We need an outdoor fibre distribution box, the last stop before the house. Network operators hang it on a pole or an outside wall, and it joins one feeder cable to the drop cables of 16 homes. We sell it empty; their crews bring splitter, adapters, pigtails and cables. Plan on 50,000 a year.

The feeder is up to 12 mm across and passes through uncut: the crew strips a stretch of it and takes out one fibre. Drops are flat, 2 x 3 to 2 x 5 mm, and arrive with the SC plug already fitted. All cables come in from below. Inside we need places for 16 SC simplex adapters (IEC 61754-4, panel opening 13.1 x 9.5 mm), a 60 x 12 x 4 mm splitter and at least a dozen splices in sleeves 3 mm across and up to 60 mm long. Stored fibre must not bend tighter than a 30 mm radius. A pull of 300 N on the feeder or 100 N on a drop must not reach the fibres.

It lives in sun and rain: IP65, -40 to +60 °C. It goes up with four 5 mm pan-head screws, or with 19 mm steel bands on poles of 150 to 300 mm. Keep it within 350 x 285 x 100 mm and 1.5 kg, because one person holds it up on a ladder. That person also needs the lid to open at least 120 degrees and stay there, and anything that swings out inside to stay put while they splice. Closing it should take no tools and no more than 60 N of push anywhere. Locked, it should need a socket key, so that fingers or pliers won't open it.

The designer's answer:

**What the ladder and the cables ask**

Three demands pull against each other. The box must seal to IP65, yet 18 cables cross its edge: 16 drops with plugs too big for a snug hole, and a feeder loop that has no end to thread. It must close by hand, so the seal may not push hard. And splices, adapters and feeder tubes must all be reachable in a box under 100 mm deep. The load cases are 300 N on a feeder, 100 N on a drop, the gasket's steady push, and the springiness of 16 plugged drops against anything that moves.

**Lid and hinge**

A tub and a lid meet at one seam, and every cable is laid in from the front. The hinge runs along a long side, so it stands upright on the wall and the lid's weight does not swing it. A hinge along the top edge would leave the lid's weight on a stay. The lid opens 140 degrees, until moulded tails on its hinge ribs meet the base.

**Sixteen drops across one edge**

Single glands in one row lose on width. At about 15 mm each they take 240 mm, and with a 65 mm feeder port that makes 305 mm against a limit of 285. They also have to be threaded, which a fitted plug prevents. Instead the drops lie on edge in a comb at 7.1 mm pitch, 114 mm for all sixteen. Behind it an EPDM strip has a knife slit and a channel for each drop, and its pocket squeezes it about 10% across to press the slits shut. Behind the strip, a bar of toothed fingers grips each jacket with four pairs of teeth and passes the pull to the base.

**A feeder that cannot be threaded**

The port block is split through the cable's axis. Its upper half, a screwed cap, comes off; the loop is laid in, and a slit grommet is squeezed round it. A 1.1 mm blank, split like the block, closes each opening. Its edge is thinned to 0.4 mm, so that with cap and grommet out, pliers grip each half by its straight side and break it off. At full thickness the edge would resist bending (1.1 / 0.4)² = 7.6 times as much and call for a knife, which slips easily on a ladder. Inside, a steel anchor holds each cable twice: a worm-drive clamp binds the sheath, and a small plate pinches the strength member, which runs straight along the cable's axis. A rib ties each of the anchor's bosses to the port wall, so a pull ends in the wall.

**A soft seal for a bowing shell**

The seal line is 972 mm long. A solid rubber cord at only 1 N per mm would push with 970 N, and two plastic shells would bow away from it. Soft EPDM sponge (14 to 35 kPa at 25% squeeze) under a 5 mm width gives about 0.035 x 972 x 5 = 170 N at the firm end of that range. A tongue on the base squeezes the sponge by 2.66 mm, 38% of its 7 mm, until the rims meet. The sum takes the pressure at 25% over the full width; the tongue squeezes further but is only 2.8 mm wide, so the true push has to be measured.

The shells still bow by an estimated 0.9 mm in the middle of the ends. That costs 13 points of squeeze on a 7 mm section and leaves about 25%; on a 5 mm section it would cost 18. The shells are UV-stabilised PC-ABS, 2.8 mm thick. Polypropylene, at roughly 1.4 GPa against 2.3, would bow about 1.5 mm and leave some 17%.

**Closing without tools**

Screws all round would seal but need a tool. Plain snap hooks must travel past their ledge and then give that travel back; 0.5 mm is 7 points of squeeze. Two over-centre latches need no tool and give back only some 0.05 mm. Each is a lever pinned to a link, and the link is pinned to the base. The lever's heel bears on the lid 7.7 mm from its pin, and the finger pushes about 43 mm from the heel. With the hinge taking half the gasket's push, a latch holds about 43 N, so the finger needs about 43 x 7.7 / 43 = 8 N, plus the snaps. Shut, the lever stands 6 degrees past centre, so the gasket holds it closed, and two snaps guard it against knocks.

An M5 captive bolt locks ear to ear between the latches. Its head is round, with a 4 mm hexagon socket. Tightened, it lies 4 mm below the mouth of a shroud, with 1 mm of room round it. A hexagon head that an 8 mm socket could turn would need a 14 mm bore, and the 3 mm beside it would let in thin long-nose pliers.

**A tray that folds about the drops**

Adapters sit on top of a tray and splices underneath; the feeder's tubes coil on the floor below. Hinging the tray at its far end would turn each drop's 164 mm run from clamp to adapter into 276 mm when it opens 90 degrees: 112 mm of slack, sixteen times over. I put the pivots near the ports, within about 1 mm of the adapters' centre height, so the drops bend and are not pulled. The tray folds 105 degrees toward the ports and becomes a shelf on the wall, splices uppermost. Studs stop it in slots in its two side brackets, and a spring arm in each bracket snaps behind its stud. A catch holds the tray down when shut.

**Wall and pole**

Four feet, 122 x 190 mm apart, have wells for the wall screws, each closed by a rubber plug. Pole bands run in 20 mm channels outside the sealed floor, over bridges that rest on the pole. No band crosses the inside.

**Making 50,000 a year**

Shells, levers, links, cap, tray and small fittings are injection moulded in PC-ABS. That asks for even walls, inner ribs thinner than the wall, cored bosses, and slides for pin holes, band channels and the feeder's blanks. The slack hooks are separate pieces because a moulded hook would need a window through the sealed floor. Rubber pieces are compression moulded, with partings kept off the sealing faces; the drop strip is slit afterwards. The anchors and their plates are stamped from 2 mm stainless 304. The splice cover is die-cut clear polycarbonate, and the pins are cut from stainless wire and knurled. Gasket cord, lock bolt, threaded inserts, worm-drive clamps and screws are bought.

**Order of assembly**

1. Set the lock nut in the base; fit drop seal, grommet and plugs, then cap, drop clamp, catch and hooks.
2. Build up the tray with adapter holder, cover and side brackets, and lower it past the catch.
3. Set in the two cable anchors and drive the remaining screws.
4. Fit gasket, retainer, washer and lock bolt to the lid, and pin the lid to the base.
5. Pin each latch to the base while it is open, then shut it.

**Check against the brief**

- Size: met, 315 x 256 x 88 mm over comb, hinge and lock ear, within 350 x 285 x 100.
- Mass: met, about 1.2 kg of the 1.5 allowed.
- Capacity: met, with 16 drop exits, 16 SC seats, the splitter's bed and 18 splice places.
- Bend radius: met for stored fibre, on a spool of 30 mm radius. With the tray open the drops bow to an estimated 21 mm, so they must be a bend-insensitive type. Whether the operators' drops are is still to be asked; if not, the tray's fold must be changed to bend them less.
- Feeder: a 12 mm cable fits; much thinner ones are missed. The grommet's 11.6 mm bores do not grip them, and they rely on a thin skin cut to suit. This is a weak spot. Thinner cables need a second grommet with smaller bores, whose sizes have to be worked out from the operators' feeders.
- IP65 and temperature: to be tested. Squeeze is estimated at 25 to 38% round the lid and 22% over the grommet's ends, and could fall to about 19% after creep. The cap lifts slightly at the front and leaves 10 to 11% on the grommet. The water jet should aim at the grommet's ends.
- Feeder pull, 300 N: to be tested. The small plate would bend past its yield if it held the whole load, so the sheath clamp has to share it. The split has to be worked out first, and the plate made thicker if its share still bends it.
- Drop pull, 100 N: to be tested, first on the 2 x 3 mm drop, where the teeth have least jacket.
- Lid: the angle is met, at 140 degrees. It stays open on its upright hinge in calm air, but nothing holds it against a gust, so that part is missed in wind. A self-latching stay must hold it open; its strength in a gust has to be worked out.
- Tray staying open: to be tested. The drops push back with an estimated 500 to 830 N mm, and the detents hold about 920 without friction. Their arms are stiff for moulded springs. A hand leaning on the tray's edge with 50 N puts 50 x 186 / 2 / 19 = 245 N on each stud, and the brackets' feet are the weakest place. The strain in the arms and the stress in the feet have to be worked out before release.
- Closing force: estimated under 20 N a lever with its snaps, and about 26 N to press the lid down under the links; to be tested.
- Lock: met at the bolt, missed at the hinge. Beside the head the bore leaves (10.5 - 8.5) / 2 = 1 mm, too close for fingers or the jaws of pliers, and the head has no flats to turn it by. Any 4 mm hexagon key opens it. But the hinge pins' inner ends stand 8 mm out between the ribs, where pliers can work them loose on a locked box. They need a guard that comes off only with the lid open.
- Mounting: the 5 mm screws fit their 5.5 mm holes, and the 19 mm bands their 20 mm channels. Poles of 150 to 300 mm rest on the vee saddles, 17 to 24.5 mm either side of the middle. Band tension on the bridges is to be tested.

An earth terminal for metallic strength members is missed. Such a member can bring a shock, so both anchors must be bonded to an earth stud through the base, one more hole to seal. The stud's place, its seal and the size of the bonds for the operators' fault currents have to be worked out. Until then, only feeders without metal may go in.

The model that follows doesn't have the second grommet, the lid's stay, the hinge pins' guard or the earth stud with its bonds yet; all of them must be made before release.

design.py (build123d, millimetres) builds the pieces and their assembly, and ends with product, the parts list, where each made piece names the folder of its shop programs. Its other words: bodies: what moves as one, the first standing still; joins: how the copies of a body hold; joints: a tree, each at 0 in the pose drawn; after: joints that move first; holds_by: the pair that keeps a setting, or hand, or load; stops: copies that meet at the end of a range; followers: pushed along until they touch; order: each copy with the way it comes from, and how far; show: about six seconds of the product at work; stands: false if it is held, hung or bolted down; mounted: what a wall, door or bench holds; comes_out: pulls right out; limbs: a latch, tab or flap that bends as part of its piece; yearly: how many are made in a year; spec: the ratings, loads, sizes and flows of such a product. Part 1 of 2:

FILE: design.py
"""Outdoor fibre distribution box for 16 drops, lying on its back with the ports toward -y."""
from functools import cache
from math import atan2, cos, degrees, radians, sin, sqrt, tan

from build123d import *


WALL, DRAFT, RIB_DRAFT = 2.8, 1, 0.6
PIN_PLAY, PIN_SEAT = 0.3, 0.05  # running and fixed holes, over their pin
KNURL = 0.13  # a pin's knurl is drawn at its mean size; its crests stand 0.25 over the pin
BACK, SEAM, RIM_TOP, TOP = 4, 45, 55, 88
FLOOR = BACK + WALL

# Rim and seal
RIM_X, RIM_Y, RIM_R, FLANGE = 109, 147, 16, 3
RIM = (2 * RIM_X, 2 * RIM_Y, RIM_R)
LIP, GROOVE, GROOVE_H, INNER_LIP = 1.7, 4.5, 5, 1.2
GASKET_W, GASKET_H, SQUEEZE, TONGUE_W = 5, 7, 0.38, 2.8  # deep and soft, to follow the rims where they bow apart
SEAL_LINE, GROOVE_TOP = LIP + GROOVE / 2, RIM_TOP - WALL
GASKET_Z, GROOVE_Z = GROOVE_TOP - GASKET_H, GROOVE_TOP - GROOVE_H
TONGUE_TOP = GASKET_Z + SQUEEZE * GASKET_H

# Lid
LID_FOOT, LID_HEAD = (208.4, 278.8, 9), (202.8, 266.4, 3.5)
CROWN_R, EDGE_R = 736, 2.4
END_RIBS, END_RIB_PITCH, END_RIB_T = 12, 17, 2.8
END_RIB_EDGE = [(-134, TOP - 3), (-144.5, TOP - 11.5), (-148, 50)]  # (y, z) under the middle of the crown
FLUTE_W, FLUTE_DEPTH, FLUTE_PITCH, FLUTE_END = 1.8, 0.6, 10, 94
SHORT_FLUTE_START, SHORT_FLUTE_Y = -49.5, -111
GATE_D, PIP_D, PIP = 4, 3, (-60, -42)  # in the middle of the crown; at a corner of each lever
GRID_START, GRID_PITCH, GRID_T, GRID_H = -29, (36, 40), 1.7, 5

# Base
TUB, TUB_DRAFT, TUB_R, TUB_ROOT = (201.4, 284.4, 13), 5, 7.5, 97
FEET = [(x, y) for x in (-61, 61) for y in (-95, 95)]
FOOT_D, FOOT_BORE, FOOT_HOLE, FOOT_TOP = 15, 10.5, 5.5, 14  # plugged wells for 5 mm pan-head wall screws
BAND_Y, BAND_W, BAND_GAP, BRIDGE_T = 65, 20, 1.8, 4.4  # for 19 mm pole bands
SADDLE_X, SADDLE_VEE, BRIDGE_X = 24.5, 13, (19, 27)  # for poles of 150 to 300
SPRUE_X, SPRUE_D = 30, 4.5

# Hinge
HINGE_X, HINGE_Z, HINGE_R, HINGE_RIB_ROOT = 120, 40, 10.5, (101, 78.5)
HINGE_RIBS, HINGE_PITCH, HINGE_T = 15, 17.5, 3
HINGE_PIN_D, HINGE_PIN_L, KNUCKLE_R, LID_OPEN = 4, 46, 5, 140  # a pin's inner end stands out, to prise it by
HINGE_PIN_Y, HINGE_KNURL = (HINGE_RIBS - 3) / 2 * HINGE_PITCH, (HINGE_PIN_L - 9, HINGE_PIN_L - 3.3)
HINGE_PIN_START = HINGE_PIN_Y + HINGE_PITCH + HINGE_T / 2 - HINGE_PIN_L

# Latches; points are (x, z)
LATCH_Y = (-71, 71)
LEVER_W, LEVER_TIP, LEVER_HEM, LEVER_GAP, SLOT_TOP, SLOT_W = 99, -57, 60.5, 0.3, 77.5, 3.5
PRY_W, PRY_ANGLE = 30, 39
LINK_RIBS, LINK_PITCH, LINK_T, LINK_PLATE_FOOT = 7, 14, 2.9, 17.5
LINK_NECK, LINK_BROW, LINK_SHOULDER, LINK_BACK, LINK_HIP = (-103.5, 64.3), (-111.5, 61.7), (-116.3, 55), (-117.5, 41), (-114.8, 21)
LINK_THROAT_R = 2.5  # inside the bend over the lid's rim
RECESS_STEP, RECESS_FLOOR = -85, 77
LOW_PIN, TOP_PIN, PIN_D, PIN_L = (-104.5, 18.5), (-98, 66), 3, 90  # a pin's rear end stands out, to press and pull it by
LOW_EYE, TOP_EYE, LUG_R, LUG_T, HEEL_ARM, HEEL_R, PAST_CENTRE = 5.3, 4.3, 4, 3.3, 7.7, 2.5, 6
TAKE_UP = 0.12  # the running holes stand so far off their pins, so that a shut link has no slack
LUG_HOLE, LEVER_HOLE = (LOW_PIN[0], LOW_PIN[1] - TAKE_UP), (TOP_PIN[0], TOP_PIN[1] + TAKE_UP)
SNAP_X, SNAP_YS, SNAP_Z, SNAP_W, SNAP_T = -86.4, (-LINK_PITCH, LINK_PITCH), 64.5, 9, 2.3
SNAP_REACH, SNAP_RAMP = 2.25, 35  # the barbs enter their notch by 1.3
LEVER_OPEN, LINK_OPEN, SNAP_OPEN, PIN_KNURL = 85, 80.5, 6.5, (PIN_L - 11, PIN_L - 5.5)
LEAN = degrees(atan2(TOP_PIN[0] - LOW_PIN[0], TOP_PIN[1] - LOW_PIN[1]))
HEEL = (TOP_PIN[0] - HEEL_ARM * sin(radians(LEAN + PAST_CENTRE)), TOP_PIN[1] - HEEL_ARM * cos(radians(LEAN + PAST_CENTRE)))

# Lock; the captive screw stands undone, in the thread of its retainer
LOCK_X, EAR_R, EAR_JUT, SHROUD_R, SHROUD_BORE = -114.5, 9.1, 1.1, 7.5, 10.6  # the bore just passes the washer, and no jaws beside the head
EAR_FOOT, EAR_SEAM, EAR_STEP, SHROUD_TOP = 21, 41, 56, 63.5
HEAD_D, HEAD_H, HEAD_Z, KEY_AF, KEY_DEPTH = 8.5, 5, 64.5, 4, 2.5
LOCK_D, LOCK_PITCH, LOCK_L, THREAD_L, SHANK_D = 5, 0.8, 20, 6, 3.9  # M5
EAR_WALL, EAR_SEAT, NUT_D, NUT_BOSS, NUT_L, RETAINER_L, WASHER = 2.2, 54, 6, 10.6, 8, 6, (10, 5.3, 0.5)
LOCK_SHUT = (EAR_SEAT + WASHER[2] - HEAD_Z) / LOCK_PITCH * 360

# Feeder ports
PORT_X, PORT_Z, PORT_SPAN, PORT_W, PORT_FRONT, PORT_FOOT, PORT_R = -61, 30, 38, 65, -151, 20, 6
BLANK_D, BLANK_Y, BLANK_EDGE, BLANK_WEB = 14.5, -149.3, 0.8, 0.4  # a blank's edge is thinned to a web, to break out with pliers
CABLE_D, TROUGH_Y, TROUGH_W, CAP_GAP = 12, -144.6, 7.2, 0.25
GROMMET_T, HORN_W, FLOOR_SQUEEZE, END_SQUEEZE, CAP_SQUEEZE = 5, 3.3, 0.8, 0.6, 1.9
HORN_RISE = 0.4  # the horns are so much higher than the tongue, as the cap draws them down
WELL, WELL_Y, CAP_SCREWS = (9.5, 25.5), -125.5, [(PORT_X, -134), (PORT_X, -118)]
PORTS = [PORT_X - PORT_SPAN / 2, PORT_X + PORT_SPAN / 2]
GROMMET_END, GROMMET_BACK = PORT_W / 2 - WALL + END_SQUEEZE, SEAL_LINE + TONGUE_W / 2 - RIM_Y

# Drop comb, for flat drop cable of 2 x 3 to 2 x 5
DROPS, DROP_PITCH, DROP_W, DROP_DEPTH = 16, 7.1, 2, 6
COMB_X, COMB_W, COMB_FRONT, COMB_H = 35.5, 121, -167.5, 10
SEAL, SEAL_Y = (113, 13.6), -148
SEAL_H, SEAL_OVER, SEAL_LEAD, SKIN, SLIT = 7.5, (2.4, 1.5), 0.8, 1, 0.2
CHANNEL_W, CHANNEL_HS = 1.8, (2.8, 4.8)  # the outer half seals on a 2 x 3 drop, the inner on a 2 x 5
DROP_Z = SEAM - DROP_DEPTH
SLIT_L, SLIT_Z = 2 * SEAL[1], DROP_Z + 0.3  # the knives' stroke across the seal, and the height of their tips

# Drop clamp
BAR, BAR_Y, BAR_Z = (COMB_W, 28, 9), -124.2, DROP_Z - 3 - WALL
TEETH, TOOTH_PITCH, TOOTH_Y, GRIP_W = 4, 4, -126, 1.5  # each pair bites 0.2 into both sides of a jacket
BAR_SCREWS = [(COMB_X + s * 5 * DROP_PITCH, -114.5) for s in (-1, 1)]

# Thread-forming screws
SCREW_D, SHORT_L, LONG_L, PILOT_D, CLEAR_D, BOSS_D, BOSS_CORE = 3.5, 9.5, 13, 2.8, 3.9, 7, 3.8

# Cable anchors: the jacket lies on a low tongue, the strength member runs straight on to the terminal
STEEL, ANCHOR_Y, ANCHOR_W, HOLE_X, MEMBER_D = 2, -99.5, 19, 5, 2
TEE_W, TEE_END, NECK_W, NECK_Y, JOGGLE_Y, TERMINAL_Y, STOP_Y, STOP_H = 14, -34.5, 9, (-31, -21), -7.3, 10.5, 20, 7
TERMINAL, TERMINAL_D, COLLAR_H, CLAMP_D, CLAMP_W = (20, 10, 1.5), 3, 1.1, 16, 9
JOGGLE, ANCHOR_Z = (CABLE_D - MEMBER_D) / 2, PORT_Z - MEMBER_D / 2 - STEEL
CLAMP_Y, CLAMP_LIFT = ANCHOR_Y + sum(NECK_Y) / 2, sqrt(CLAMP_D**2 - NECK_W**2) / 2
ANCHOR_SCREWS = [(x + s * HOLE_X, ANCHOR_Y) for x in PORTS for s in (-1, 1)]

# Tray: it folds toward the ports about the line of the drops, so that they only bend; on a wall it lies open as a shelf
TRAY, TRAY_Y, TRAY_Z, TRAY_T, TRAY_UP, TRAY_DOWN = (184, 180, 35), 43, 30, 2, 12, 9
TRAY_X, TRAY_FRONT, TRAY_LOW, TRAY_TOP = TRAY[0] / 2, TRAY_Y - TRAY[1] / 2, TRAY_Z - TRAY_DOWN, TRAY_Z + TRAY_UP
PIVOT_Y, PIVOT_Z, PIVOT_D, PIVOT_L, CHEEK_T, REST_Y, TRAY_OPEN = -53, 45, 6, 4, 3.2, 70, 105
STUD_ARM, STUD_ANGLE = 19, 51  # the studs that stop the opened tray; the angle is ahead of plumb, when shut
STUD_L, SPUR_ANGLE = 3.1, 75  # a stud ends flush with its bracket; the angle of its spur's flank to its path
STUD = (PIVOT_Y - STUD_ARM * sin(radians(STUD_ANGLE)), PIVOT_Z - STUD_ARM * cos(radians(STUD_ANGLE)))
SPLICES, SPLICE_PITCH, SPLICE_RIB, SPLICE_Y = 18, 4, 1.25, -4.5  # grips sleeves 3 across by 0.2
SPLITTER_L, SPLITTER_H, BED_H, SPLITTERS = 60, 4, 2, [(41.5, 12), (54.5, 7)]  # (y, width) of the 1 x 16 and 1 x 8 mini splitters
COIL_R, COIL_Y, WAY, WAY_X, WAY_Y = 30, 94, (36, 12, 5), 53, 120  # the ways pass an SC plug of 7.4 x 9
TAB, TAB_T, ENTRY_X = (9, 8), 1.5, 51.5
COVER, COVER_T, FINGER_HOLE = (179, 175, 32.5), 1, 20
COVER_Z = TRAY_LOW + COVER_T
CLIP_W, CLIP_T, COVER_CLIP_X = 6, 1.1, 30
COVER_CLIP, SPLITTER_CLIP = (TRAY_DOWN + 0.05, 0.8), (BED_H + SPLITTER_H - 0.1, 0.5)  # (reach, barb)

# Tray brackets and catch
BRACKET_X, BRACKET_Z, BRACKET_W, BRACKET_T, BRACKET_FOOT = TRAY_X + 0.1, 16.7, 64, 3, 12
BRACKET_RIB_T, BRACKET_RIB_H = 1.9, 5
BRACKET_HOLES = [(BRACKET_X - 7, y) for y in (-13, 13)]
BRACKET_SCREWS = [(s * x, PIVOT_Y + y) for s in (1, -1) for x, y in BRACKET_HOLES]
WINDOW_W, DETENT_H, DETENT_T, DETENT_SLIT = 38, (10, 5.9), 2.6, 1.2  # the spring arm that holds the tray open; heights at its root and neck
NOSE_DEPTH, NOSE_GAP, NOSE_RAMP, DETENT_OPEN = 1.8, 0.1, 48, 3.5
CATCH_X, CATCH_Y, CATCH_W, CATCH_T, CATCH_TOP, BARB, BARB_GAP, CATCH_OPEN = TRAY_X + 0.2, 92, 12, 2.4, 53, 1.9, 0.3, 5
CATCH_SCREWS = [(CATCH_X - 7, CATCH_Y + y) for y in (-5, 5)]

# Adapter holder; it stands off the middle, clear of the lid's recesses
SC_SEAT, SC_PITCH = (9.5, 13.1), 10.6  # SC simplex adapter to IEC 61754-4, on edge
HOLDER_X, HOLDER_Y, HOLDER_W, HOLDER_H, HOLDER_FOOT = 3.75, 38, 171.5, 24, 13
HOLDER_HOLES = [(s * 6.5 * SC_PITCH, 7.5) for s in (-1, 1)]
HOLDER_SCREWS = [(HOLDER_X + x, HOLDER_Y + y) for x, y in HOLDER_HOLES]

# Slack hooks (x, y, turn); a rib beside each boss keys its hook
HOOK_L, HOOK_W, HOOK_T, HOOK_Z, HOOK_HEEL, KEY_T = 18, 10, 2, 15.5, 6.5, 2
HOOKS = [(-88, 25, 0), (88, 25, 180), (-18, 128, -90), (18, -85, 90)]

MIDDLE, CUT, KEEP = [(0, 0)], Mode.SUBTRACT, Mode.INTERSECT


def row(count, pitch, middle=0):
    return [middle + (i - (count - 1) / 2) * pitch for i in range(count)]


def pair(x, y):
    return [(-x, y), (x, y)]


LINK_YS, BAY_YS = row(LINK_RIBS, LINK_PITCH), row(LINK_RIBS - 1, LINK_PITCH)
LUG_YS = [s * y for s in (-1, 1) for y in (LINK_PITCH - LINK_T - 0.2, 2 * LINK_PITCH + LINK_T + 0.2)]
DROP_XS = row(DROPS, DROP_PITCH, COMB_X)
BAND_PLACES = [Pos(0, y) * Rot(Z=turn) for turn in (0, 180) for y in (-BAND_Y, BAND_Y)]
TALL_BOSSES = [(CAP_SCREWS, PORT_Z), (ANCHOR_SCREWS, ANCHOR_Z), (BAR_SCREWS, BAR_Z)]
LOW_BOSSES = [([hook[:2] for hook in HOOKS] + CATCH_SCREWS, HOOK_Z), (BRACKET_SCREWS, BRACKET_Z)]
HOOK_PLACES = [Pos(x, y) * Rot(Z=turn) for x, y, turn in HOOKS]

# Tabs and clips of the tray; each points along its own X
TABS = [Pos(0, TRAY_Y) * Rot(Z=turn) * Pos(TRAY_T + 0.5 - TRAY_X, y) for turn in (0, 180) for y in row(3, 40)]
TABS += [Pos(0, COIL_Y) * Rot(Z=turn) * Pos(COIL_R + 0.5, 0) for turn in row(4, 90)]
COVER_CLIPS = [Pos(0, TRAY_Y) * Rot(Z=turn) * Pos(-COVER[1] / 2 - 0.1, s * COVER_CLIP_X) for turn in (-90, 90) for s in (-1, 1)]
SPLITTER_CLIPS = [Pos(x, y) * Rot(Z=turn) * Pos(-width / 2, 0) for y, width in SPLITTERS for x, turn in ((-20, 90), (0, -90), (20, 90))]
CLIPS = [(COVER_CLIPS, COVER_CLIP), (SPLITTER_CLIPS, SPLITTER_CLIP)]


def inset(size, by):
    if not isinstance(size, tuple):
        return size - 2 * by
    return (size[0] - 2 * by, size[1] - 2 * by, *(r - by for r in size[2:]))


def block(size, places, z0, z1, draft=DRAFT, mode=Mode.ADD):
    """Drafted features that narrow from z0 to z1. size: a diameter, (width, length) or (width, length, corner radius)."""
    if draft < 0:
        size, z0, z1, draft = inset(size, abs(z1 - z0) * tan(radians(draft))), z1, z0, -draft
    with BuildPart() as feature:
        with BuildSketch():
            if not isinstance(size, tuple):
                Circle(size / 2)
            elif len(size) == 2:
                Rectangle(*size)
            else:
                RectangleRounded(*size)
        extrude(amount=abs(z1 - z0), taper=draft)
    with Locations(*[Pos(x, y, z0) * Rot(X=180 if z1 < z0 else 0) for x, y in places]):
        add(feature.part, mode=mode)


def ring(outer, inner, z0, z1, draft=DRAFT, places=MIDDLE):
    """A closed wall that thins from z0 to z1."""
    with BuildPart() as wall:
        block(outer, places, z0, z1, draft)
        block(inner, places, z0, z1, -draft, CUT)
    return wall.part


def fins(outline, thick, z, ys):
    """Drafted plates of an XZ outline at each y, thickest at height z."""
    with BuildPart() as fin:
        for end in (z - TOP / 2, z + TOP / 2):
            block((4 * RIM_X, thick), MIDDLE, z, end, RIB_DRAFT)
        extrude(outline, thick, both=True, mode=KEEP)
    with Locations(*[(0, y) for y in ys]):
        add(fin.part)


def bore_y(d, places, y0, y1, mode=CUT):
    """Round holes along Y at each (x, z)."""
    with Locations(*[(x, (y0 + y1) / 2, z) for x, z in places]):
        Cylinder(d / 2, abs(y1 - y0), rotation=(90, 0, 0), mode=mode)


def ear(radius, z0, z1, draft=DRAFT, root=-102, jut=0, mode=Mode.ADD):
    """The D-shaped section of the lock's ears, from its root at the wall."""
    with BuildPart() as shape:
        block((60, 2 * radius, radius - 0.2), [(LOCK_X - jut - radius + 30, 0)], z0, z1, draft)
        block((80, 40), [(root - 40, 0)], z0, z1, draft, KEEP)
    add(shape.part, mode=mode)


# ---------------------------------------------------------------- base and ports

def tongue():
    return ring(inset(RIM, SEAL_LINE - TONGUE_W / 2), inset(RIM, SEAL_LINE + TONGUE_W / 2), SEAM, TONGUE_TOP, 2)


def port_housing():
    with BuildPart() as housing:
        block((PORT_W, 13), [(PORT_X, PORT_FRONT + 6.5)], SEAM, PORT_FOOT)
        fillet(housing.faces().sort_by(Axis.Z)[0].edges().filter_by(Axis.Y), PORT_R)
        fillet(housing.faces().sort_by(Axis.Y)[0].edges().sort_by(Axis.Z)[:-1], 1.2)
    return housing.part


def cap_room(gap):
    """What the port cap takes of the housing: its front plate, and all between the cheeks."""
    front = TROUGH_Y - TROUGH_W / 2 - 0.1
    with BuildPart() as room:
        block((PORT_W + 2, 6 - 2 * gap), [(PORT_X, front - 3)], PORT_Z, TONGUE_TOP, -DRAFT)
        block((PORT_W - 2 * WALL - 2 * gap, 14), [(PORT_X, front + 5)], PORT_Z, TONGUE_TOP, -DRAFT)
    return room.part


def port_bores():
    """The recesses of the knock-out blanks, deeper round the edge, and the cable's way in behind the grommet."""
    places = [(x, PORT_Z) for x in PORTS]
    with BuildPart() as bores:
        bore_y(BLANK_D, places, PORT_FRONT - 1, TROUGH_Y - TROUGH_W / 2 - BLANK_WEB, Mode.ADD)
        bore_y(BLANK_D - 2 * BLANK_EDGE, places, BLANK_Y, TROUGH_Y)
        bore_y(CABLE_D + 0.6, places, TROUGH_Y, TROUGH_Y + 9, Mode.ADD)
    return bores.part


def band_slot():
    """Over a bridge, round its outer edge and out to the side. The band bears just over the pole, so the bridge is only squeezed."""
    (inner, outer), high = BRIDGE_X, BRIDGE_T + BAND_GAP
    with BuildPart() as slot:
        with BuildSketch(Plane.YZ.offset(inner - 1)):
            with Locations((0, high / 2)):
                Rectangle(BAND_W, high)
        extrude(amount=RIM_X - inner, taper=-RIB_DRAFT)
        with BuildSketch(Plane.XZ) as bridge:
            Polygon((0, -1), (outer, -1), (outer, BRIDGE_T - 0.1), (0, BRIDGE_T + 0.2), align=None)
            fillet(bridge.vertices().group_by(Axis.X)[-1].sort_by(Axis.Y)[-1], BRIDGE_T - 1)
        extrude(amount=BAND_W, both=True, mode=CUT)
    return slot.part

@cache
def base_body():
    """The outside of the base."""
    with BuildPart() as body:
        block(TUB, MIDDLE, SEAM, BACK, TUB_DRAFT)
        fillet(body.edges().group_by(Axis.Z)[0], TUB_R)
        block(RIM, MIDDLE, SEAM, SEAM - FLANGE)
        add(port_housing())

        with BuildPart() as comb:
            block((COMB_W, 32, 4), [(COMB_X, COMB_FRONT + 16)], SEAM, SEAM - COMB_H)
            fillet(comb.edges().group_by(Axis.Z)[0], 3)
            teeth = [(x, COMB_FRONT + 6.4) for x in row(DROPS + 1, DROP_PITCH, COMB_X)]
            block((2.2, 7.6), teeth, SEAM - COMB_H, SEAM - WALL, mode=CUT)  # cored from below

        with BuildPart():
            ear(EAR_R, SEAM, EAR_FOOT, 1.5, 1 - TUB_ROOT)
            # Hollow round the boss of the nut
            ear(EAR_R - EAR_WALL, EAR_FOOT, EAR_SEAM - WALL, RIB_DRAFT, -TUB[0] / 2, mode=CUT)
            block((5.5, 12), [(-TUB[0] / 2 - 3.3, 0)], EAR_SEAM - WALL, SEAM - FLANGE, mode=CUT)
            block(NUT_BOSS, [(LOCK_X, 0)], EAR_SEAM - WALL, EAR_SEAM - NUT_L - 2)

        # Latch lugs; the spur underneath stops the opened link
        x, z = LOW_PIN
        with BuildSketch(Plane.XZ, mode=Mode.PRIVATE) as lug:
            with BuildLine():
                Polyline((x, z - LUG_R), (x + 0.1, z - 2 * LUG_R), (1 - TUB_ROOT, z - 2 * LUG_R), (-TUB_ROOT, SEAM - 1), (0.15 - RIM_X, SEAM - 1), (x - LUG_R, z))
                RadiusArc((x - LUG_R, z), (x, z - LUG_R), -LUG_R)
            make_face()
        fins(lug.sketch, LUG_T, SEAM, [y0 + y for y0 in LATCH_Y for y in LUG_YS])

        # Hinge knuckles, between the lid's three ribs at each end
        with BuildSketch(Plane.XZ, mode=Mode.PRIVATE) as knuckle:
            Polygon((TUB_ROOT, SEAM), (TUB_ROOT, SEAM - 25), (HINGE_X + KNUCKLE_R, HINGE_Z - 4), (HINGE_X + KNUCKLE_R + 0.2, SEAM), align=None)
            fillet(knuckle.vertices().sort_by(Axis.X)[-2], KNUCKLE_R)
        beside = [s * y for s in (-1, 1) for y in (HINGE_T + PIN_PLAY, HINGE_PITCH - HINGE_T - PIN_PLAY)]
        fins(knuckle.sketch, HINGE_T, SEAM, [s * HINGE_PIN_Y + y for s in (-1, 1) for y in beside])

        # On the back: feet, two vee saddles for a pole with a channel for each band, the sprue's stub
        block(FOOT_D, FEET, BACK, 0)
        inner, outer = BRIDGE_X[0] - 2, BRIDGE_X[1] + 2
        with BuildSketch(Plane.XZ, mode=Mode.PRIVATE) as saddle:
            Polygon((inner - 0.1, BACK), (inner, (SADDLE_X - inner) * tan(radians(SADDLE_VEE))), (SADDLE_X, 0), (outer, 0), (outer + 0.2, BACK), align=None)
            mirror(about=Plane.YZ)
        fins(saddle.sketch, BAND_W + 2 * WALL, BACK, (-BAND_Y, BAND_Y))
        block((2 * BRIDGE_X[0], BAND_W - 0.2), [(0, -BAND_Y), (0, BAND_Y)], 0, BRIDGE_T + BAND_GAP - 0.2, mode=CUT)
        block(SPRUE_D, [(SPRUE_X, 0)], BACK, 0, 2)
        for places, top in TALL_BOSSES:
            block(BOSS_CORE, places, BACK, top - LONG_L - WALL, mode=CUT)
    return body.part

def base_fittings():
    """Ribs under port cap, anchors and drop clamp, screw bosses, keys for the hooks, the tray's rests, the feet's wells, pads over the bands."""
    with BuildPart() as fittings:
        for places, top in ((CAP_SCREWS[1:], PORT_Z), (ANCHOR_SCREWS, ANCHOR_Z - JOGGLE), (BAR_SCREWS, BAR_Z)):
            block((2, RIM_Y + places[0][1]), [(x, (y - RIM_Y) / 2) for x, y in places], FLOOR, top, RIB_DRAFT)
        block((BOSS_D - 0.5, BOSS_D), [(PORT_X, CAP_SCREWS[0][1] - BOSS_D / 2)], PORT_Z, FLOOR, -RIB_DRAFT)  # joins the cap's front boss to the wall
        block((ANCHOR_W, CLAMP_W + 2), [(x, CLAMP_Y) for x in PORTS], ANCHOR_Z, ANCHOR_Z - JOGGLE - 3, mode=CUT)
        for places, top in TALL_BOSSES:
            block(BOSS_D, places, top, FLOOR, -RIB_DRAFT)
            block(BOSS_CORE, places, BACK, top - LONG_L - WALL, mode=CUT)
            block(PILOT_D, places, top, top - LONG_L, 0, CUT)
        for places, top in LOW_BOSSES:
            block(BOSS_D, places, top, FLOOR, -RIB_DRAFT)
            block(PILOT_D, places, top, FLOOR, 0, CUT)
        with Locations(*HOOK_PLACES):
            block((6, KEY_T), [(-6.2, 0)], FLOOR, HOOK_Z + HOOK_T - 0.2, RIB_DRAFT)
        block((12, 2), pair(TRAY_X + 1, REST_Y), FLOOR, TRAY_LOW, RIB_DRAFT)
        block(FOOT_D, FEET, FLOOR, FOOT_TOP)
        block((2 * RIM_X, BAND_W + 5), [(0, -BAND_Y), (0, BAND_Y)], FLOOR, BRIDGE_T + BAND_GAP + 3)
    return fittings.part


def make_base():
    with BuildPart() as base:
        add([base_body(), tongue()])
        with BuildPart(mode=CUT) as room:
            block(inset(TUB, WALL), MIDDLE, SEAM, FLOOR, TUB_DRAFT)
            fillet(room.edges().group_by(Axis.Z)[0], TUB_R - WALL)
            add(base_fittings(), mode=CUT)
            block(FOOT_BORE, FEET, FOOT_TOP, WALL, RIB_DRAFT)
            block(FOOT_HOLE, FEET, WALL, 0)

        with BuildPart(mode=CUT) as trough:  # for the grommet
            block((PORT_W - 2 * WALL, TROUGH_W), [(PORT_X, TROUGH_Y)], PORT_Z, PORT_FOOT + WALL)
            fillet(trough.faces().sort_by(Axis.Z)[0].edges().filter_by(Axis.Y), PORT_R - WALL)
            add([cap_room(0), port_bores()])

        with BuildPart(mode=CUT):  # drop exits
            block(SEAL, [(COMB_X, SEAL_Y)], SEAM - SEAL_H, TONGUE_TOP, -DRAFT)
            block((DROP_W, 34), [(x, COMB_FRONT + 15) for x in DROP_XS], DROP_Z, SEAM, -DRAFT)

        with BuildPart(mode=CUT):  # top of the lock's ear; holes for the nut, pins and pole bands
            block((20, 24), [(-RIM_X - 10, 0)], EAR_SEAM, SEAM, -DRAFT)
            block(NUT_D, [(LOCK_X, 0)], EAR_SEAM, EAR_FOOT, 0)
            bore_y(HINGE_PIN_D + PIN_SEAT, [(HINGE_X, HINGE_Z)], -RIM_Y, RIM_Y, Mode.ADD)
            bore_y(PIN_D + PIN_PLAY, [LUG_HOLE], -RIM_Y, RIM_Y, Mode.ADD)
            with Locations(*BAND_PLACES):
                add(band_slot())
    return base.part


def make_port_cap():
    with BuildPart() as cap:
        add([port_housing(), tongue()])
        add(cap_room(CAP_GAP), mode=KEEP)
        add(port_bores(), mode=CUT)
        # Pocket for the grommet, notches with a lead-in for its horns, and a well for the screws
        block((PORT_W + 2, TROUGH_W), [(PORT_X, TROUGH_Y)], PORT_Z, SEAM - WALL, mode=CUT)
        x = GROMMET_END - HORN_W + 0.35
        with BuildSketch(Plane.XZ.shift_origin((PORT_X, 0, 0)).offset(-TROUGH_Y - TROUGH_W / 2)):
            Polygon((x - 0.9, SEAM - WALL), (x + 4, SEAM - WALL), (x + 4, GROOVE_TOP), (x - 0.15, GROOVE_TOP), (x, SEAM), align=None)
            mirror(about=Plane.YZ)
        extrude(amount=GROMMET_T, mode=CUT)
        block(inset(WELL, -2.2), [(PORT_X, WELL_Y)], SEAM, PORT_Z)
        block(WELL, [(PORT_X, WELL_Y)], SEAM, PORT_Z + WALL, mode=CUT)
        block(CLEAR_D, CAP_SCREWS, PORT_Z, PORT_Z + WALL, 0, CUT)
    return cap.part


def make_grommet():
    """Drawn unsqueezed; it bulges into the trough. Its horns seal the cap's ends, up to the lid's gasket.
    On fitting it is slit aslant to each bore, and the skin is cut out to suit the cable."""
    low, high = PORT_FOOT + WALL - FLOOR_SQUEEZE, SEAM - WALL + CAP_SQUEEZE
    with BuildPart() as grommet:
        with BuildSketch(Plane.XZ) as face:
            with Locations((0, low)):
                Rectangle(2 * GROMMET_END, high - low, align=(Align.CENTER, Align.MIN))
            fillet(face.vertices().group_by(Axis.Y)[0], PORT_R - WALL + FLOOR_SQUEEZE)
        extrude(amount=GROMMET_T)
        block((HORN_W, TONGUE_W), pair(GROMMET_END - HORN_W / 2, -TONGUE_W / 2), high, TONGUE_TOP + HORN_RISE, 0)
        for side in (-1, 1):
            bore_y(CABLE_D - 0.4, pair(PORT_SPAN / 2, PORT_Z), side * 0.6 - GROMMET_T / 2, side * TROUGH_W)
    return grommet.part


def drop_seal_body():
    """The strip as moulded, before it is slit. An unused channel is closed by the skin between its halves."""
    size, low = (SEAL[0] + SEAL_OVER[0], SEAL[1] + SEAL_OVER[1]), SEAM - SEAL_H
    with BuildPart() as body:
        add(tongue())
        block(size, [(COMB_X, SEAL_Y)], SEAM, TONGUE_TOP, 0, KEEP)
        block(size, [(COMB_X, SEAL_Y)], low, SEAM, 0)
        chamfer(body.edges().group_by(Axis.Z)[0], SEAL_LEAD)
        for side, height in zip((1, -1), CHANNEL_HS):
            with BuildSketch(Plane.XZ.offset(side * SKIN / 2 - SEAL_Y)):
                with Locations(*[(x, DROP_Z + 0.1 + height / 2) for x in DROP_XS]):
                    SlotOverall(height, CHANNEL_W, rotation=90)
            extrude(amount=side * SEAL[1], mode=CUT)
    return body.part


def make_drop_seal():
    """Drawn unsqueezed: the pocket presses its slits shut and swells it up to the lid's lip. A drop is pressed down a slit into its channel."""
    with BuildPart() as seal:
        add(drop_seal_body())
        # Knife cuts, which take no rubber away, are drawn as wide as the knife
        block((SLIT, SLIT_L), [(x, SEAL_Y) for x in DROP_XS], SLIT_Z, TONGUE_TOP, 0, CUT)
    return seal.part


def make_drop_clamp():
    """A drop is pressed down between two toothed fingers, which pass its pull through the bar's screws into the base."""
    tip, xs, high = (DROP_PITCH - GRIP_W) / 2, row(DROPS + 1, DROP_PITCH, COMB_X), SEAM + 0.5 - BAR_Z - WALL
    with BuildPart() as finger:
        with BuildSketch():
            Rectangle(1.6, TEETH * TOOTH_PITCH - 1)
            with Locations(*[(0, y) for y in row(TEETH, TOOTH_PITCH)]):
                Polygon((-tip, -0.35), (0, -1.3), (tip, -0.35), (tip, 0.35), (0, 1.3), (-tip, 0.35), align=None)
        extrude(amount=high, taper=0.5)
        block((2 * tip + 2 * (high - 1.8) * tan(radians(30)), 2 * BAR[1]), MIDDLE, 0, high, 30, KEEP)  # lead-in
    with BuildPart() as clamp:
        block(BAR, [(COMB_X, BAR_Y)], BAR_Z, BAR_Z + WALL)
        block((DROPS * DROP_PITCH, 1.4), [(COMB_X, y) for y in row(2, 2 * TOOTH_PITCH, TOOTH_Y)], BAR_Z + WALL, DROP_Z)
        with Locations(*[(x, TOOTH_Y, BAR_Z + WALL) for x in xs]):
            add(finger.part)
        block(CLEAR_D, BAR_SCREWS, BAR_Z, BAR_Z + WALL, 0, CUT)
    return clamp.part


def make_plug():
    """Seals a foot's well over its wall screw; drawn unsqueezed."""
    with BuildPart() as plug:
        block(FOOT_D - 0.5, MIDDLE, 0, 2, 0)
        block(FOOT_BORE + 0.8, MIDDLE, 0, -5, 0)
        chamfer(plug.edges().sort_by(Axis.Z)[0], 0.8)
        block(FOOT_BORE - 3.2, MIDDLE, -5, 0, mode=CUT)
    return plug.part


# ---------------------------------------------------------------- lid and latches

def crown(depth, mode):
    bore_y(2 * (CROWN_R - depth), [(0, TOP - CROWN_R)], -2 * RIM_Y, 2 * RIM_Y, mode)


@cache
def dome(depth):
    """The crowned shape of the lid, so far under its skin."""
    with BuildPart() as shape:
        for size, z in ((LID_FOOT, GROOVE_TOP), (LID_HEAD, TOP + 0.5)):
            with BuildSketch(Plane.XY.offset(z)):
                RectangleRounded(*inset(size, depth))
        loft(ruled=True)
        crown(depth, KEEP)
        fillet(shape.faces().sort_by(Axis.Z)[-1].edges(), max(EDGE_R - depth, 0.8))
    return shape.part


def recesses(grow):
    """The levers' recesses with their pry pockets, grown by a wall for the inside."""
    end, low, high = LEVER_TIP + LEVER_GAP, RECESS_FLOOR - grow, TOP + 2
    with BuildPart() as recess:
        block((80, LEVER_W + 2 * (LEVER_GAP + grow)), [(end + grow - 40, 0)], RIM_TOP - grow, high, -RIB_DRAFT)
        block((80, 2 * LEVER_W), [(RECESS_STEP + grow + 40, 0)], low, SEAM, -2, CUT)
        for z in (low, high):
            with BuildSketch(Plane.XY.offset(z)):
                with Locations((end - 2, 0)):
                    Rectangle(2.5 + grow + (z - low) / tan(radians(PRY_ANGLE)), PRY_W + 2 * grow + (z - TOP) / 20, align=(Align.MIN, Align.CENTER))
        loft(ruled=True)
    return [Pos(0, y) * recess.part for y in LATCH_Y]


def end_ribs():
    """Ribs on the end skirts, bevelled along the crown."""
    with BuildPart() as ribs:
        block((END_RIB_T, 16), [(x, 8.2 - RIM_Y) for x in row(END_RIBS, END_RIB_PITCH)], RIM_TOP, TOP, RIB_DRAFT)
        with BuildSketch(Plane.YZ) as bevel:
            Polygon((0, END_RIB_EDGE[0][1]), *END_RIB_EDGE, (0, END_RIB_EDGE[-1][1]), align=None)
            fillet(bevel.vertices().sort_by(Axis.X)[1], 10)
        revolve(axis=Axis((0, 0, TOP - CROWN_R), (0, 1, 0)), mode=KEEP)
        mirror(about=Plane.XZ)  # the far end
    return ribs.part


@cache
def lid_body():
    """The outside of the lid."""
    with BuildPart() as body:
        add(dome(0))
        block(RIM, MIDDLE, SEAM, RIM_TOP)
        add(recesses(0), mode=CUT)

        with BuildPart(mode=CUT):  # flutes across the crown
            for start, ys in ((-FLUTE_END, row(4, FLUTE_PITCH)), (SHORT_FLUTE_START, row(3, FLUTE_PITCH, SHORT_FLUTE_Y))):
                block((FLUTE_END - start, FLUTE_W, 0.8), [((start + FLUTE_END) / 2, y) for y in ys], TOP - 8, TOP + 1, 0)
            crown(FLUTE_DEPTH, CUT)
        add(ring(GATE_D + 1.5, GATE_D, TOP, TOP - 0.3, 10), mode=CUT)

        with BuildPart():  # lock ear and shroud
            ear(EAR_R, SEAM, EAR_STEP, jut=EAR_JUT)
            ear(EAR_R, SEAM, EAR_SEAM, root=-RIM_X - 0.4, jut=EAR_JUT)
            ear(SHROUD_R, EAR_STEP, SHROUD_TOP)
        with BuildPart(mode=CUT):  # the shroud's bore, and the crescent that cores out its neck
            block((5, 11.2, 1.5), [(-LID_FOOT[0] / 2 - 2.4, 0)], SHROUD_TOP, RIM_TOP)
            block(SHROUD_BORE + 2.6, [(LOCK_X, 0)], SHROUD_TOP, RIM_TOP, -DRAFT, CUT)
            block(SHROUD_BORE, [(LOCK_X, 0)], SHROUD_TOP, EAR_SEAT)
            block(NUT_D, [(LOCK_X, 0)], EAR_SEAT, EAR_SEAT - RETAINER_L, 0)

        # Seats for the levers' heels: a floor square to the links' pull, behind a ridge
        x, z = HEEL
        slope, floor = tan(radians(LEAN)), z - HEEL_R / cos(radians(LEAN))
        with BuildSketch(Plane.XZ, mode=Mode.PRIVATE) as seat:
            Polygon((x - 5.8, RIM_TOP - 1), (x - 5.3, z + 0.2), (x - HEEL_R - 0.06, z + 0.2), (x - HEEL_R, floor + HEEL_R * slope),
                    (x + (floor - RIM_TOP + 1) / slope, RIM_TOP - 1), align=None)
        fins(seat.sketch, 6, RIM_TOP, [y0 + y for y0 in LATCH_Y for y in BAY_YS])

        # Hinge ribs; their tails meet the base's rim when the lid is open
        pivot, tail = Vector(HINGE_X, HINGE_Z), Vector(-1, 0).rotate(Axis.Z, LID_OPEN - 8.5)
        nose, inner = (HINGE_X + HINGE_R + 0.3, SEAM), (HINGE_X - HINGE_R, HINGE_Z)
        with BuildSketch(Plane.XZ, mode=Mode.PRIVATE) as rib:
            with BuildLine():
                RadiusArc(HINGE_RIB_ROOT, nose, 62)
                Polyline(nose, (HINGE_X + HINGE_R, HINGE_Z - 8), pivot + tail * (HINGE_R + 3), pivot + tail * HINGE_R)
                RadiusArc(pivot + tail * HINGE_R, inner, HINGE_R)
                Polyline(inner, (RIM_X + 0.3, SEAM), (HINGE_RIB_ROOT[0], SEAM), HINGE_RIB_ROOT)
            make_face()
        fins(rib.sketch, HINGE_T, SEAM, row(HINGE_RIBS, HINGE_PITCH))
        add(end_ribs())
    return body.part


def snap_notch():
    """The notch in a recess's wall for the lever's barbs, with the way to it."""
    with BuildPart() as notch:
        with BuildSketch(Plane.YZ.offset(SNAP_X + SNAP_REACH + 0.3)):
            Rectangle(2 * SNAP_YS[1] + SNAP_W + 1.2, 4)
        extrude(amount=-RIM_X)
    return Pos(Z=SNAP_Z - 2) * notch.part

def make_lid():
    with BuildPart() as lid:
        add(lid_body())
        with BuildPart(mode=CUT):  # the inside, with the gasket's groove
            add(dome(WALL))
            add(recesses(WALL), mode=CUT)
            with BuildPart(mode=CUT):  # stiffening grid under the crown
                block((GRID_T, 2 * RIM_Y), [(GRID_START + i * GRID_PITCH[0], 0) for i in range(4)], TOP, TOP - 20, RIB_DRAFT)
                block((RIM_X - GRID_START, GRID_T), [((RIM_X + GRID_START) / 2, y) for y in row(6, GRID_PITCH[1])], TOP, TOP - 20, RIB_DRAFT)
                crown(WALL + GRID_H, CUT)
            block(inset(RIM, LIP), MIDDLE, SEAM, GROOVE_Z, 0)
            block(inset(RIM, LIP + GROOVE + INNER_LIP), MIDDLE, GROOVE_Z, GROOVE_TOP, RIB_DRAFT)
            add(ring(inset(RIM, LIP), inset(RIM, LIP + GROOVE), GROOVE_Z, GROOVE_TOP, RIB_DRAFT))
        with BuildPart(mode=CUT):  # the ear's hollow round the boss that stands on the nut; notches and hinge holes
            ear(EAR_R - EAR_WALL, EAR_SEAM, EAR_SEAT - WALL, root=-RIM_X - 0.2, jut=EAR_JUT)
            block(NUT_BOSS, [(LOCK_X + 0.3, 0)], EAR_SEAT - WALL, EAR_SEAM, mode=CUT)
            block(LOCK_D + 0.5, [(LOCK_X, 0)], EAR_SEAM, EAR_SEAT, 0)
            add([Pos(0, y) * snap_notch() for y in LATCH_Y])
            for side in (-1, 1):
                bore_y(HINGE_PIN_D + PIN_PLAY, [(HINGE_X, HINGE_Z)], side * HINGE_PIN_START, side * RIM_Y, Mode.ADD)
    return lid.part


@cache
def lever_body():
    """The corner of the lid's shape that a lever fills."""
    with BuildPart() as body:
        block((60, LEVER_W), [(LEVER_TIP - 29.8, 0)], LEVER_HEM, TOP, RIB_DRAFT)
        add(dome(0), mode=KEEP)
        with BuildPart(mode=CUT):
            block(PIP_D, [PIP], TOP, TOP - 4)
            crown(0.2, CUT)
    return body.part


def make_lever():
    with BuildPart() as lever:
        add(lever_body())
        add(dome(WALL), mode=CUT)
        block((20, SLOT_W), [(TOP_PIN[0], y) for y in LINK_YS], LEVER_HEM, SLOT_TOP, RIB_DRAFT, CUT)

        # Ribs that carry the pin, end in the heel and rest on the floor of the recess
        x, z = HEEL
        with BuildSketch(Plane.XZ, mode=Mode.PRIVATE) as rib:
            Polygon((x - HEEL_R, z), (x - HEEL_R - 0.1, LEVER_HEM + 1), (x - 0.7, SLOT_TOP + 2), (LEVER_TIP - 3, TOP - 3.5), (LEVER_TIP - 5, RECESS_FLOOR),
                    (RECESS_STEP - 3, RECESS_FLOOR), (TOP_PIN[0] + 5, TOP_PIN[1] - 3), (x + 0.7 * HEEL_R, z - 0.7 * HEEL_R), align=None)
            with Locations(HEEL):
                Circle(HEEL_R)
        fins(rib.sketch, 2.2, TOP - 4, BAY_YS)
        bore_y(PIN_D + PIN_PLAY, [LEVER_HOLE], -LEVER_W / 2, LEVER_W / 2)

        # Snaps that keep the lever shut against knocks
        x, z = SNAP_X, SNAP_Z + 0.55
        tip = z - SNAP_REACH * tan(radians(SNAP_RAMP))
        with BuildSketch(Plane.XZ, mode=Mode.PRIVATE) as snap:
            Polygon((x, TOP - 7), (x - SNAP_T - 0.1, TOP - 7), (x - SNAP_T + 0.15, tip - 4), (x, tip - 4),
                    (x + SNAP_REACH - 0.05, tip - 0.5), (x + SNAP_REACH, tip), (x, z), align=None)
        fins(snap.sketch, SNAP_W, TOP - 4, SNAP_YS)
    return lever.part


def link_outline():
    """A C that reaches round both rims, from the low pin to the top pin; its sloping underside rides over the lid that stands up on its gasket."""
    (x0, z0), (x1, z1), clear = LOW_PIN, TOP_PIN, -RIM_X - 0.3
    throat = (clear, RIM_TOP + 2.1)
    with BuildSketch() as outline:
        with BuildLine():
            ThreePointArc(LINK_NECK, LINK_BROW, LINK_SHOULDER)
            ThreePointArc(LINK_SHOULDER, LINK_BACK, LINK_HIP)
            RadiusArc(LINK_HIP, (x0, z0 - LOW_EYE), -10.8)
            Polyline((x0, z0 - LOW_EYE), (x0 + 2, z0 + 4.5), (clear, z0 + 13), throat, (x1 - 3, RIM_TOP + 3.4),
                     (x1 + 3.6, z1 - 2), (x1 - 3, z1 + 3), LINK_NECK)
        make_face()
        fillet(outline.vertices().sort_by_distance(throat)[0], LINK_THROAT_R)
        for pin, eye in ((LOW_PIN, LOW_EYE), (TOP_PIN, TOP_EYE)):
            with Locations(pin):
                Circle(eye)
    return outline.sketch

def make_link():
    outline = link_outline()
    with BuildPart() as link:
        with BuildSketch():
            with Locations(*[(LINK_BACK[0] + 14, y) for y in LINK_YS]):
                Trapezoid(LINK_T, 30, 90 - RIB_DRAFT, rotation=-90)
        extrude(amount=TOP)
        extrude(Plane.XZ * outline, LEVER_W, both=True, mode=KEEP)
        with BuildSketch(Plane.XZ):  # back plate
            with Locations((LINK_BACK[0], LINK_PLATE_FOOT)):
                Rectangle(20, LINK_SHOULDER[1] - LINK_PLATE_FOOT, align=(Align.CENTER, Align.MIN))
            add(outline, mode=KEEP)
            add(Pos(3, 0) * outline, mode=CUT)
        extrude(amount=LINK_YS[-1], both=True)
        bore_y(PIN_D + PIN_SEAT, [LOW_PIN, TOP_PIN], LINK_YS[0], LEVER_W)  # blind in the rib nearest the ports
    return link.part


def make_pin(d, length, knurl):
    with BuildPart() as pin:
        block(d, MIDDLE, 0, length, 0)
        chamfer(pin.edges().filter_by(GeomType.CIRCLE), d / 10)
        block(d + KNURL, MIDDLE, *knurl, 0)
    return pin.part


# ---------------------------------------------------------------- inside the box

def windows():
    """The openings in the tray's floor over each tab, and over the 45 degree back ramp of each clip's barb."""
    top, shapes = TRAY_Z + TRAY_T, []
    with BuildPart() as window:
        block(inset(TAB, -0.05), [(TAB[0] / 2, 0)], COVER_Z + TAB_T, top, -2.5)
    shapes += [place * window.part for place in TABS]
    for places, (reach, barb) in CLIPS:
        with BuildPart() as window:
            for z, start, grow in ((TRAY_Z - reach - barb, barb, 0), (TRAY_Z - reach, 0, 0.05), (top, -0.12, 0.5)):
                with BuildSketch(Plane.XY.offset(z)):
                    with Locations((start, 0)):
                        Rectangle(barb + 0.8 + grow - start, CLIP_W + 0.1 + 2 * grow, align=(Align.MIN, Align.CENTER))
            loft(ruled=True)
        shapes += [place * window.part for place in places]
    return shapes


def clip(reach, barb):
    """A spring arm with a lead-in; its window cuts the barb free."""
    crest = TRAY_Z - reach - barb
    with BuildPart() as arm:
        with BuildSketch(Plane.XZ, mode=Mode.PRIVATE) as side:
            Polygon((-CLIP_T - 0.15, TRAY_Z), (-CLIP_T, crest - 1.5), (-0.1, crest - 1.5), (barb, crest - 0.2), (barb, TRAY_Z), align=None)
        fins(side.sketch, CLIP_W, TRAY_Z, [0])
    return arm.part


def by_stud(angle, back, out):
    """(y, z) from the pivot of a point behind and outside a stud's centre, when the stud stands at that angle past plumb."""
    return Vector(-back, -STUD_ARM - out).rotate(Axis.Z, angle)


def on_spur(angle, out, gap=0):
    """The same, for a point on the flank of the stud's spur, or a gap behind it."""
    flank = radians(SPUR_ANGLE)
    return by_stud(angle, (PIVOT_D / 2 + gap - out * cos(flank)) / sin(flank), out)


def make_tray():
    """Adapters on the upper face; splices, splitter and spare fibre on the lower."""
    middle, top, straight = [(0, TRAY_Y)], TRAY_Z + TRAY_T, TRAY_FRONT + TRAY[2]
    with BuildPart() as tray:
        add(ring(TRAY, inset(TRAY, TRAY_T), TRAY_Z, TRAY_TOP, places=middle))
        block((TRAY[0] + 4, 40), [(0, straight - 20)], top, TRAY_TOP, -3, CUT)  # open toward the drops
        block(TRAY, middle, TRAY_Z, top)
        add(ring(TRAY, inset(TRAY, TRAY_T), TRAY_Z, TRAY_LOW, places=middle))
        with Locations(*COVER_CLIPS):
            block((8, CLIP_W + 3), MIDDLE, TRAY_Z, TRAY_LOW, -3, CUT)

        # Tube entries near the pivots, with slots for ties; ways through for the pigtails
        block((10, 8), pair(ENTRY_X, TRAY_FRONT), TRAY_Z - 1, TRAY_LOW, -3, CUT)
        block((1.6, 3.2), [p for x in row(2, 6, ENTRY_X) for p in pair(x, TRAY_FRONT + 7)], TRAY_Z, top, -3, CUT)
        block(WAY, pair(WAY_X, WAY_Y), TRAY_Z, top, -3, CUT)
        fillet([e for e in tray.edges(Select.LAST) if e.bounding_box().size.Z < 0.1], 0.7)

        # Spool, splice comb, the splitters' bed and end stops, bosses for the holder
        add(ring(2 * COIL_R + 0.3, 2 * COIL_R - 2.9, TRAY_Z, COVER_Z, places=[(0, COIL_Y)]))
        block((10, SPLICE_RIB), [p for y in row(SPLICES + 1, SPLICE_PITCH, SPLICE_Y) for p in pair(14, y)], TRAY_Z, TRAY_Z - 4.5)
        for y, width in SPLITTERS:
            block((SPLICE_RIB, width), pair(SPLITTER_L / 2 - 4, y) + pair(10, y), TRAY_Z, TRAY_Z - BED_H)
            block((SPLICE_RIB, width), pair((SPLITTER_L + SPLICE_RIB) / 2 + 0.2, y), TRAY_Z, TRAY_Z - BED_H - 1)
        block(BOSS_D, HOLDER_SCREWS, TRAY_Z, COVER_Z)
        block(PILOT_D, HOLDER_SCREWS, top, COVER_Z, 0, CUT)

        # Fibre tabs along the sides and round the spool; clips for the cover and the splitters
        with Locations(*TABS):
            block(TAB, [(TAB[0] / 2 - 1.5, 0)], TRAY_Z, COVER_Z)
        for places, size in CLIPS:
            arm = clip(*size)
            add([place * arm for place in places])
        add(windows(), mode=CUT)

        # Cheeks on webs, with the pivots and the stop studs
        block((TRAY[0], 22), [(0, straight - 9)], TRAY_Z, top)
        with BuildPart():
            for z in (PIVOT_Z + PIVOT_D, COVER_Z):
                block((CHEEK_T, TRAY[1]), pair(TRAY_X - CHEEK_T / 2, straight), TRAY_Z, z)
            with BuildSketch(Plane.YZ):
                Polygon((straight + 5, TRAY_LOW), (straight + 5.3, TRAY_Z), (straight + 5, TRAY_TOP), (PIVOT_Y + 4, PIVOT_Z + PIVOT_D), (PIVOT_Y - 4, PIVOT_Z + PIVOT_D),
                        (STUD[0] - 4.5, STUD[1] + 3), (STUD[0] - 4.7, TRAY_Z), (PIVOT_Y + 13, TRAY_LOW), align=None)
            extrude(amount=TRAY[0], both=True, mode=KEEP)
        r, shut = PIVOT_D / 2, -STUD_ANGLE
        for side in (-1, 1):  # each stud's spur, which the detent's nose snaps behind
            with BuildSketch(Plane.YZ.offset(side * (TRAY_X - 1))):
                with Locations((PIVOT_Y, PIVOT_Z)):
                    Polygon(by_stud(shut, 0, 0), on_spur(shut, r * cos(radians(SPUR_ANGLE))), on_spur(shut, r), by_stud(shut, 0, r), align=None)
            extrude(amount=side * (STUD_L + 1))
        for (y, z), length in (((PIVOT_Y, PIVOT_Z), PIVOT_L), (STUD, STUD_L)):
            with Locations(*[(s * (TRAY_X + length / 2 - 0.5), y, z) for s in (-1, 1)]):
                Cylinder(r, length + 1, rotation=(0, 90, 0))
                Cylinder(r - 1.8, length + 1, rotation=(0, 90, 0), mode=CUT)
    return tray.part


def bracket_holes():
    """The closed bearing, the curved slot at whose end the opened tray's stud stops, and the window round the detent's arm."""
    opened, low, front = TRAY_OPEN - STUD_ANGLE, BRACKET_Z - PIVOT_Z, -WINDOW_W / 2
    half = opened - degrees(PIN_PLAY / 2 / STUD_ARM)
    tip, heel = (on_spur(opened, PIVOT_D / 2 + out, NOSE_GAP) for out in (-NOSE_DEPTH, 0.5))
    root, neck = (low + height for height in DETENT_H)
    ramp = tip.X - (tip.Y - neck) / tan(radians(NOSE_RAMP))
    with BuildSketch() as arm:
        Polygon((front, low), (ramp, low), (heel.X, neck), heel, tip, (ramp, neck), (-3, neck), (front, root), align=None)
    plane = Plane.YZ.offset(BRACKET_X).shift_origin((BRACKET_X, 0, PIVOT_Z))
    with BuildPart() as holes:
        with BuildSketch(plane):
            Circle((PIVOT_D + PIN_PLAY) / 2)
            with BuildLine(mode=Mode.PRIVATE) as path:
                CenterArc((0, 0), STUD_ARM, -90 - half, 2 * half)
            SlotArc(path.wire(), PIVOT_D + PIN_PLAY)
            with Locations((front, low)):
                Rectangle(WINDOW_W, by_stud(half, 0, 0).Y - low, align=Align.MIN)
        extrude(amount=BRACKET_T)
        extrude(plane * arm.sketch, DETENT_T, mode=CUT)  # thinner than the plate, to dip clear of the tub's wall
    return holes.part


def make_bracket():
    """For the right side; origin on the box's middle, under the pivot."""
    side, top = BRACKET_W / 2, PIVOT_Z + PIVOT_D + 0.5
    with BuildPart() as bracket:
        block((BRACKET_T, BRACKET_W), [(BRACKET_X + BRACKET_T / 2, 0)], BRACKET_Z, top, RIB_DRAFT)
        with BuildSketch(Plane.YZ):
            Polygon((-side, 0), (side, 0), (side, PIVOT_Z - 7), (5, top), (-5, top), (-side, PIVOT_Z - 7), align=None)
        extrude(amount=RIM_X, mode=KEEP)
        block((BRACKET_FOOT + BRACKET_T, BRACKET_W), [(BRACKET_X + (BRACKET_T - BRACKET_FOOT) / 2, 0)], BRACKET_Z, BRACKET_Z + WALL, RIB_DRAFT)
        add(bracket_holes(), mode=CUT)
        # A slit frees the detent's arm from the foot; a rib beside it stiffens the foot
        slit = (DETENT_SLIT, WINDOW_W + DETENT_SLIT, DETENT_SLIT / 2 - 0.1)
        block(slit, [(BRACKET_X - DETENT_SLIT / 2, 0)], BRACKET_Z, BRACKET_Z + WALL, -RIB_DRAFT, CUT)
        block((BRACKET_RIB_T, BRACKET_W), [(BRACKET_X - DETENT_SLIT - BRACKET_RIB_T / 2, 0)], BRACKET_Z, BRACKET_Z - BRACKET_RIB_H, RIB_DRAFT)
        block(CLEAR_D, BRACKET_HOLES, BRACKET_Z, BRACKET_Z + WALL, 0, CUT)
    return bracket.part


def make_left_bracket():
    return mirror(make_bracket(), about=Plane.YZ)


def make_catch():
    """A spring arm whose barb lies over the tray's rim; the finger tab is in line, above the barb."""
    x, z = CATCH_X, TRAY_TOP + BARB_GAP
    with BuildPart() as catch:
        with BuildSketch(Plane.XZ, mode=Mode.PRIVATE) as side:
            Polygon((x, HOOK_Z + 1), (x + CATCH_T, HOOK_Z + 1), (x + CATCH_T - 0.35, CATCH_TOP), (x + 0.2, CATCH_TOP), (x + 0.1, z + 5),
                    (x - BARB, z + 0.6), (x - BARB, z), (x, z), align=None)
        fins(side.sketch, CATCH_W, HOOK_Z, [CATCH_Y])
        block((14.6, CATCH_W + 8, 1.5), [(x + CATCH_T - 7.1, CATCH_Y)], HOOK_Z, HOOK_Z + HOOK_T)
        block(CLEAR_D, CATCH_SCREWS, HOOK_Z, HOOK_Z + HOOK_T, 0, CUT)
    return catch.part


def make_holder():
    """Panel with sixteen SC seats; origin under its face."""
    with BuildPart() as holder:
        block((1.3, 2 * HOLDER_FOOT), [(x, 0) for x in row(5, 4 * SC_PITCH)], 0, HOLDER_H, 0.5)
        with BuildSketch(Plane.YZ):  # gussets
            Polygon((1, 1), (HOLDER_FOOT - 1, 1), (2.5, HOLDER_H - 2), (1, HOLDER_H - 2), align=None)
        extrude(amount=HOLDER_W, both=True, mode=KEEP)
        block((HOLDER_W, HOLDER_FOOT), [(0, HOLDER_FOOT / 2)], 0, TRAY_T, RIB_DRAFT)
        block((HOLDER_W, TRAY_T), [(0, TRAY_T / 2)], 0, HOLDER_H, RIB_DRAFT)
        with Locations(*[(x, 1, HOLDER_H / 2) for x in row(DROPS, SC_PITCH)]):
            Box(SC_SEAT[0], 3, SC_SEAT[1], mode=CUT)
        block(CLEAR_D, HOLDER_HOLES, 0, TRAY_T, 0, CUT)
    return holder.part


def make_cover():
    with BuildPart() as cover:
        block(COVER, MIDDLE, 0, COVER_T, 0)
        block(FINGER_HOLE, [(0, COIL_Y - TRAY_Y)], 0, COVER_T, 0, CUT)
    return cover.part
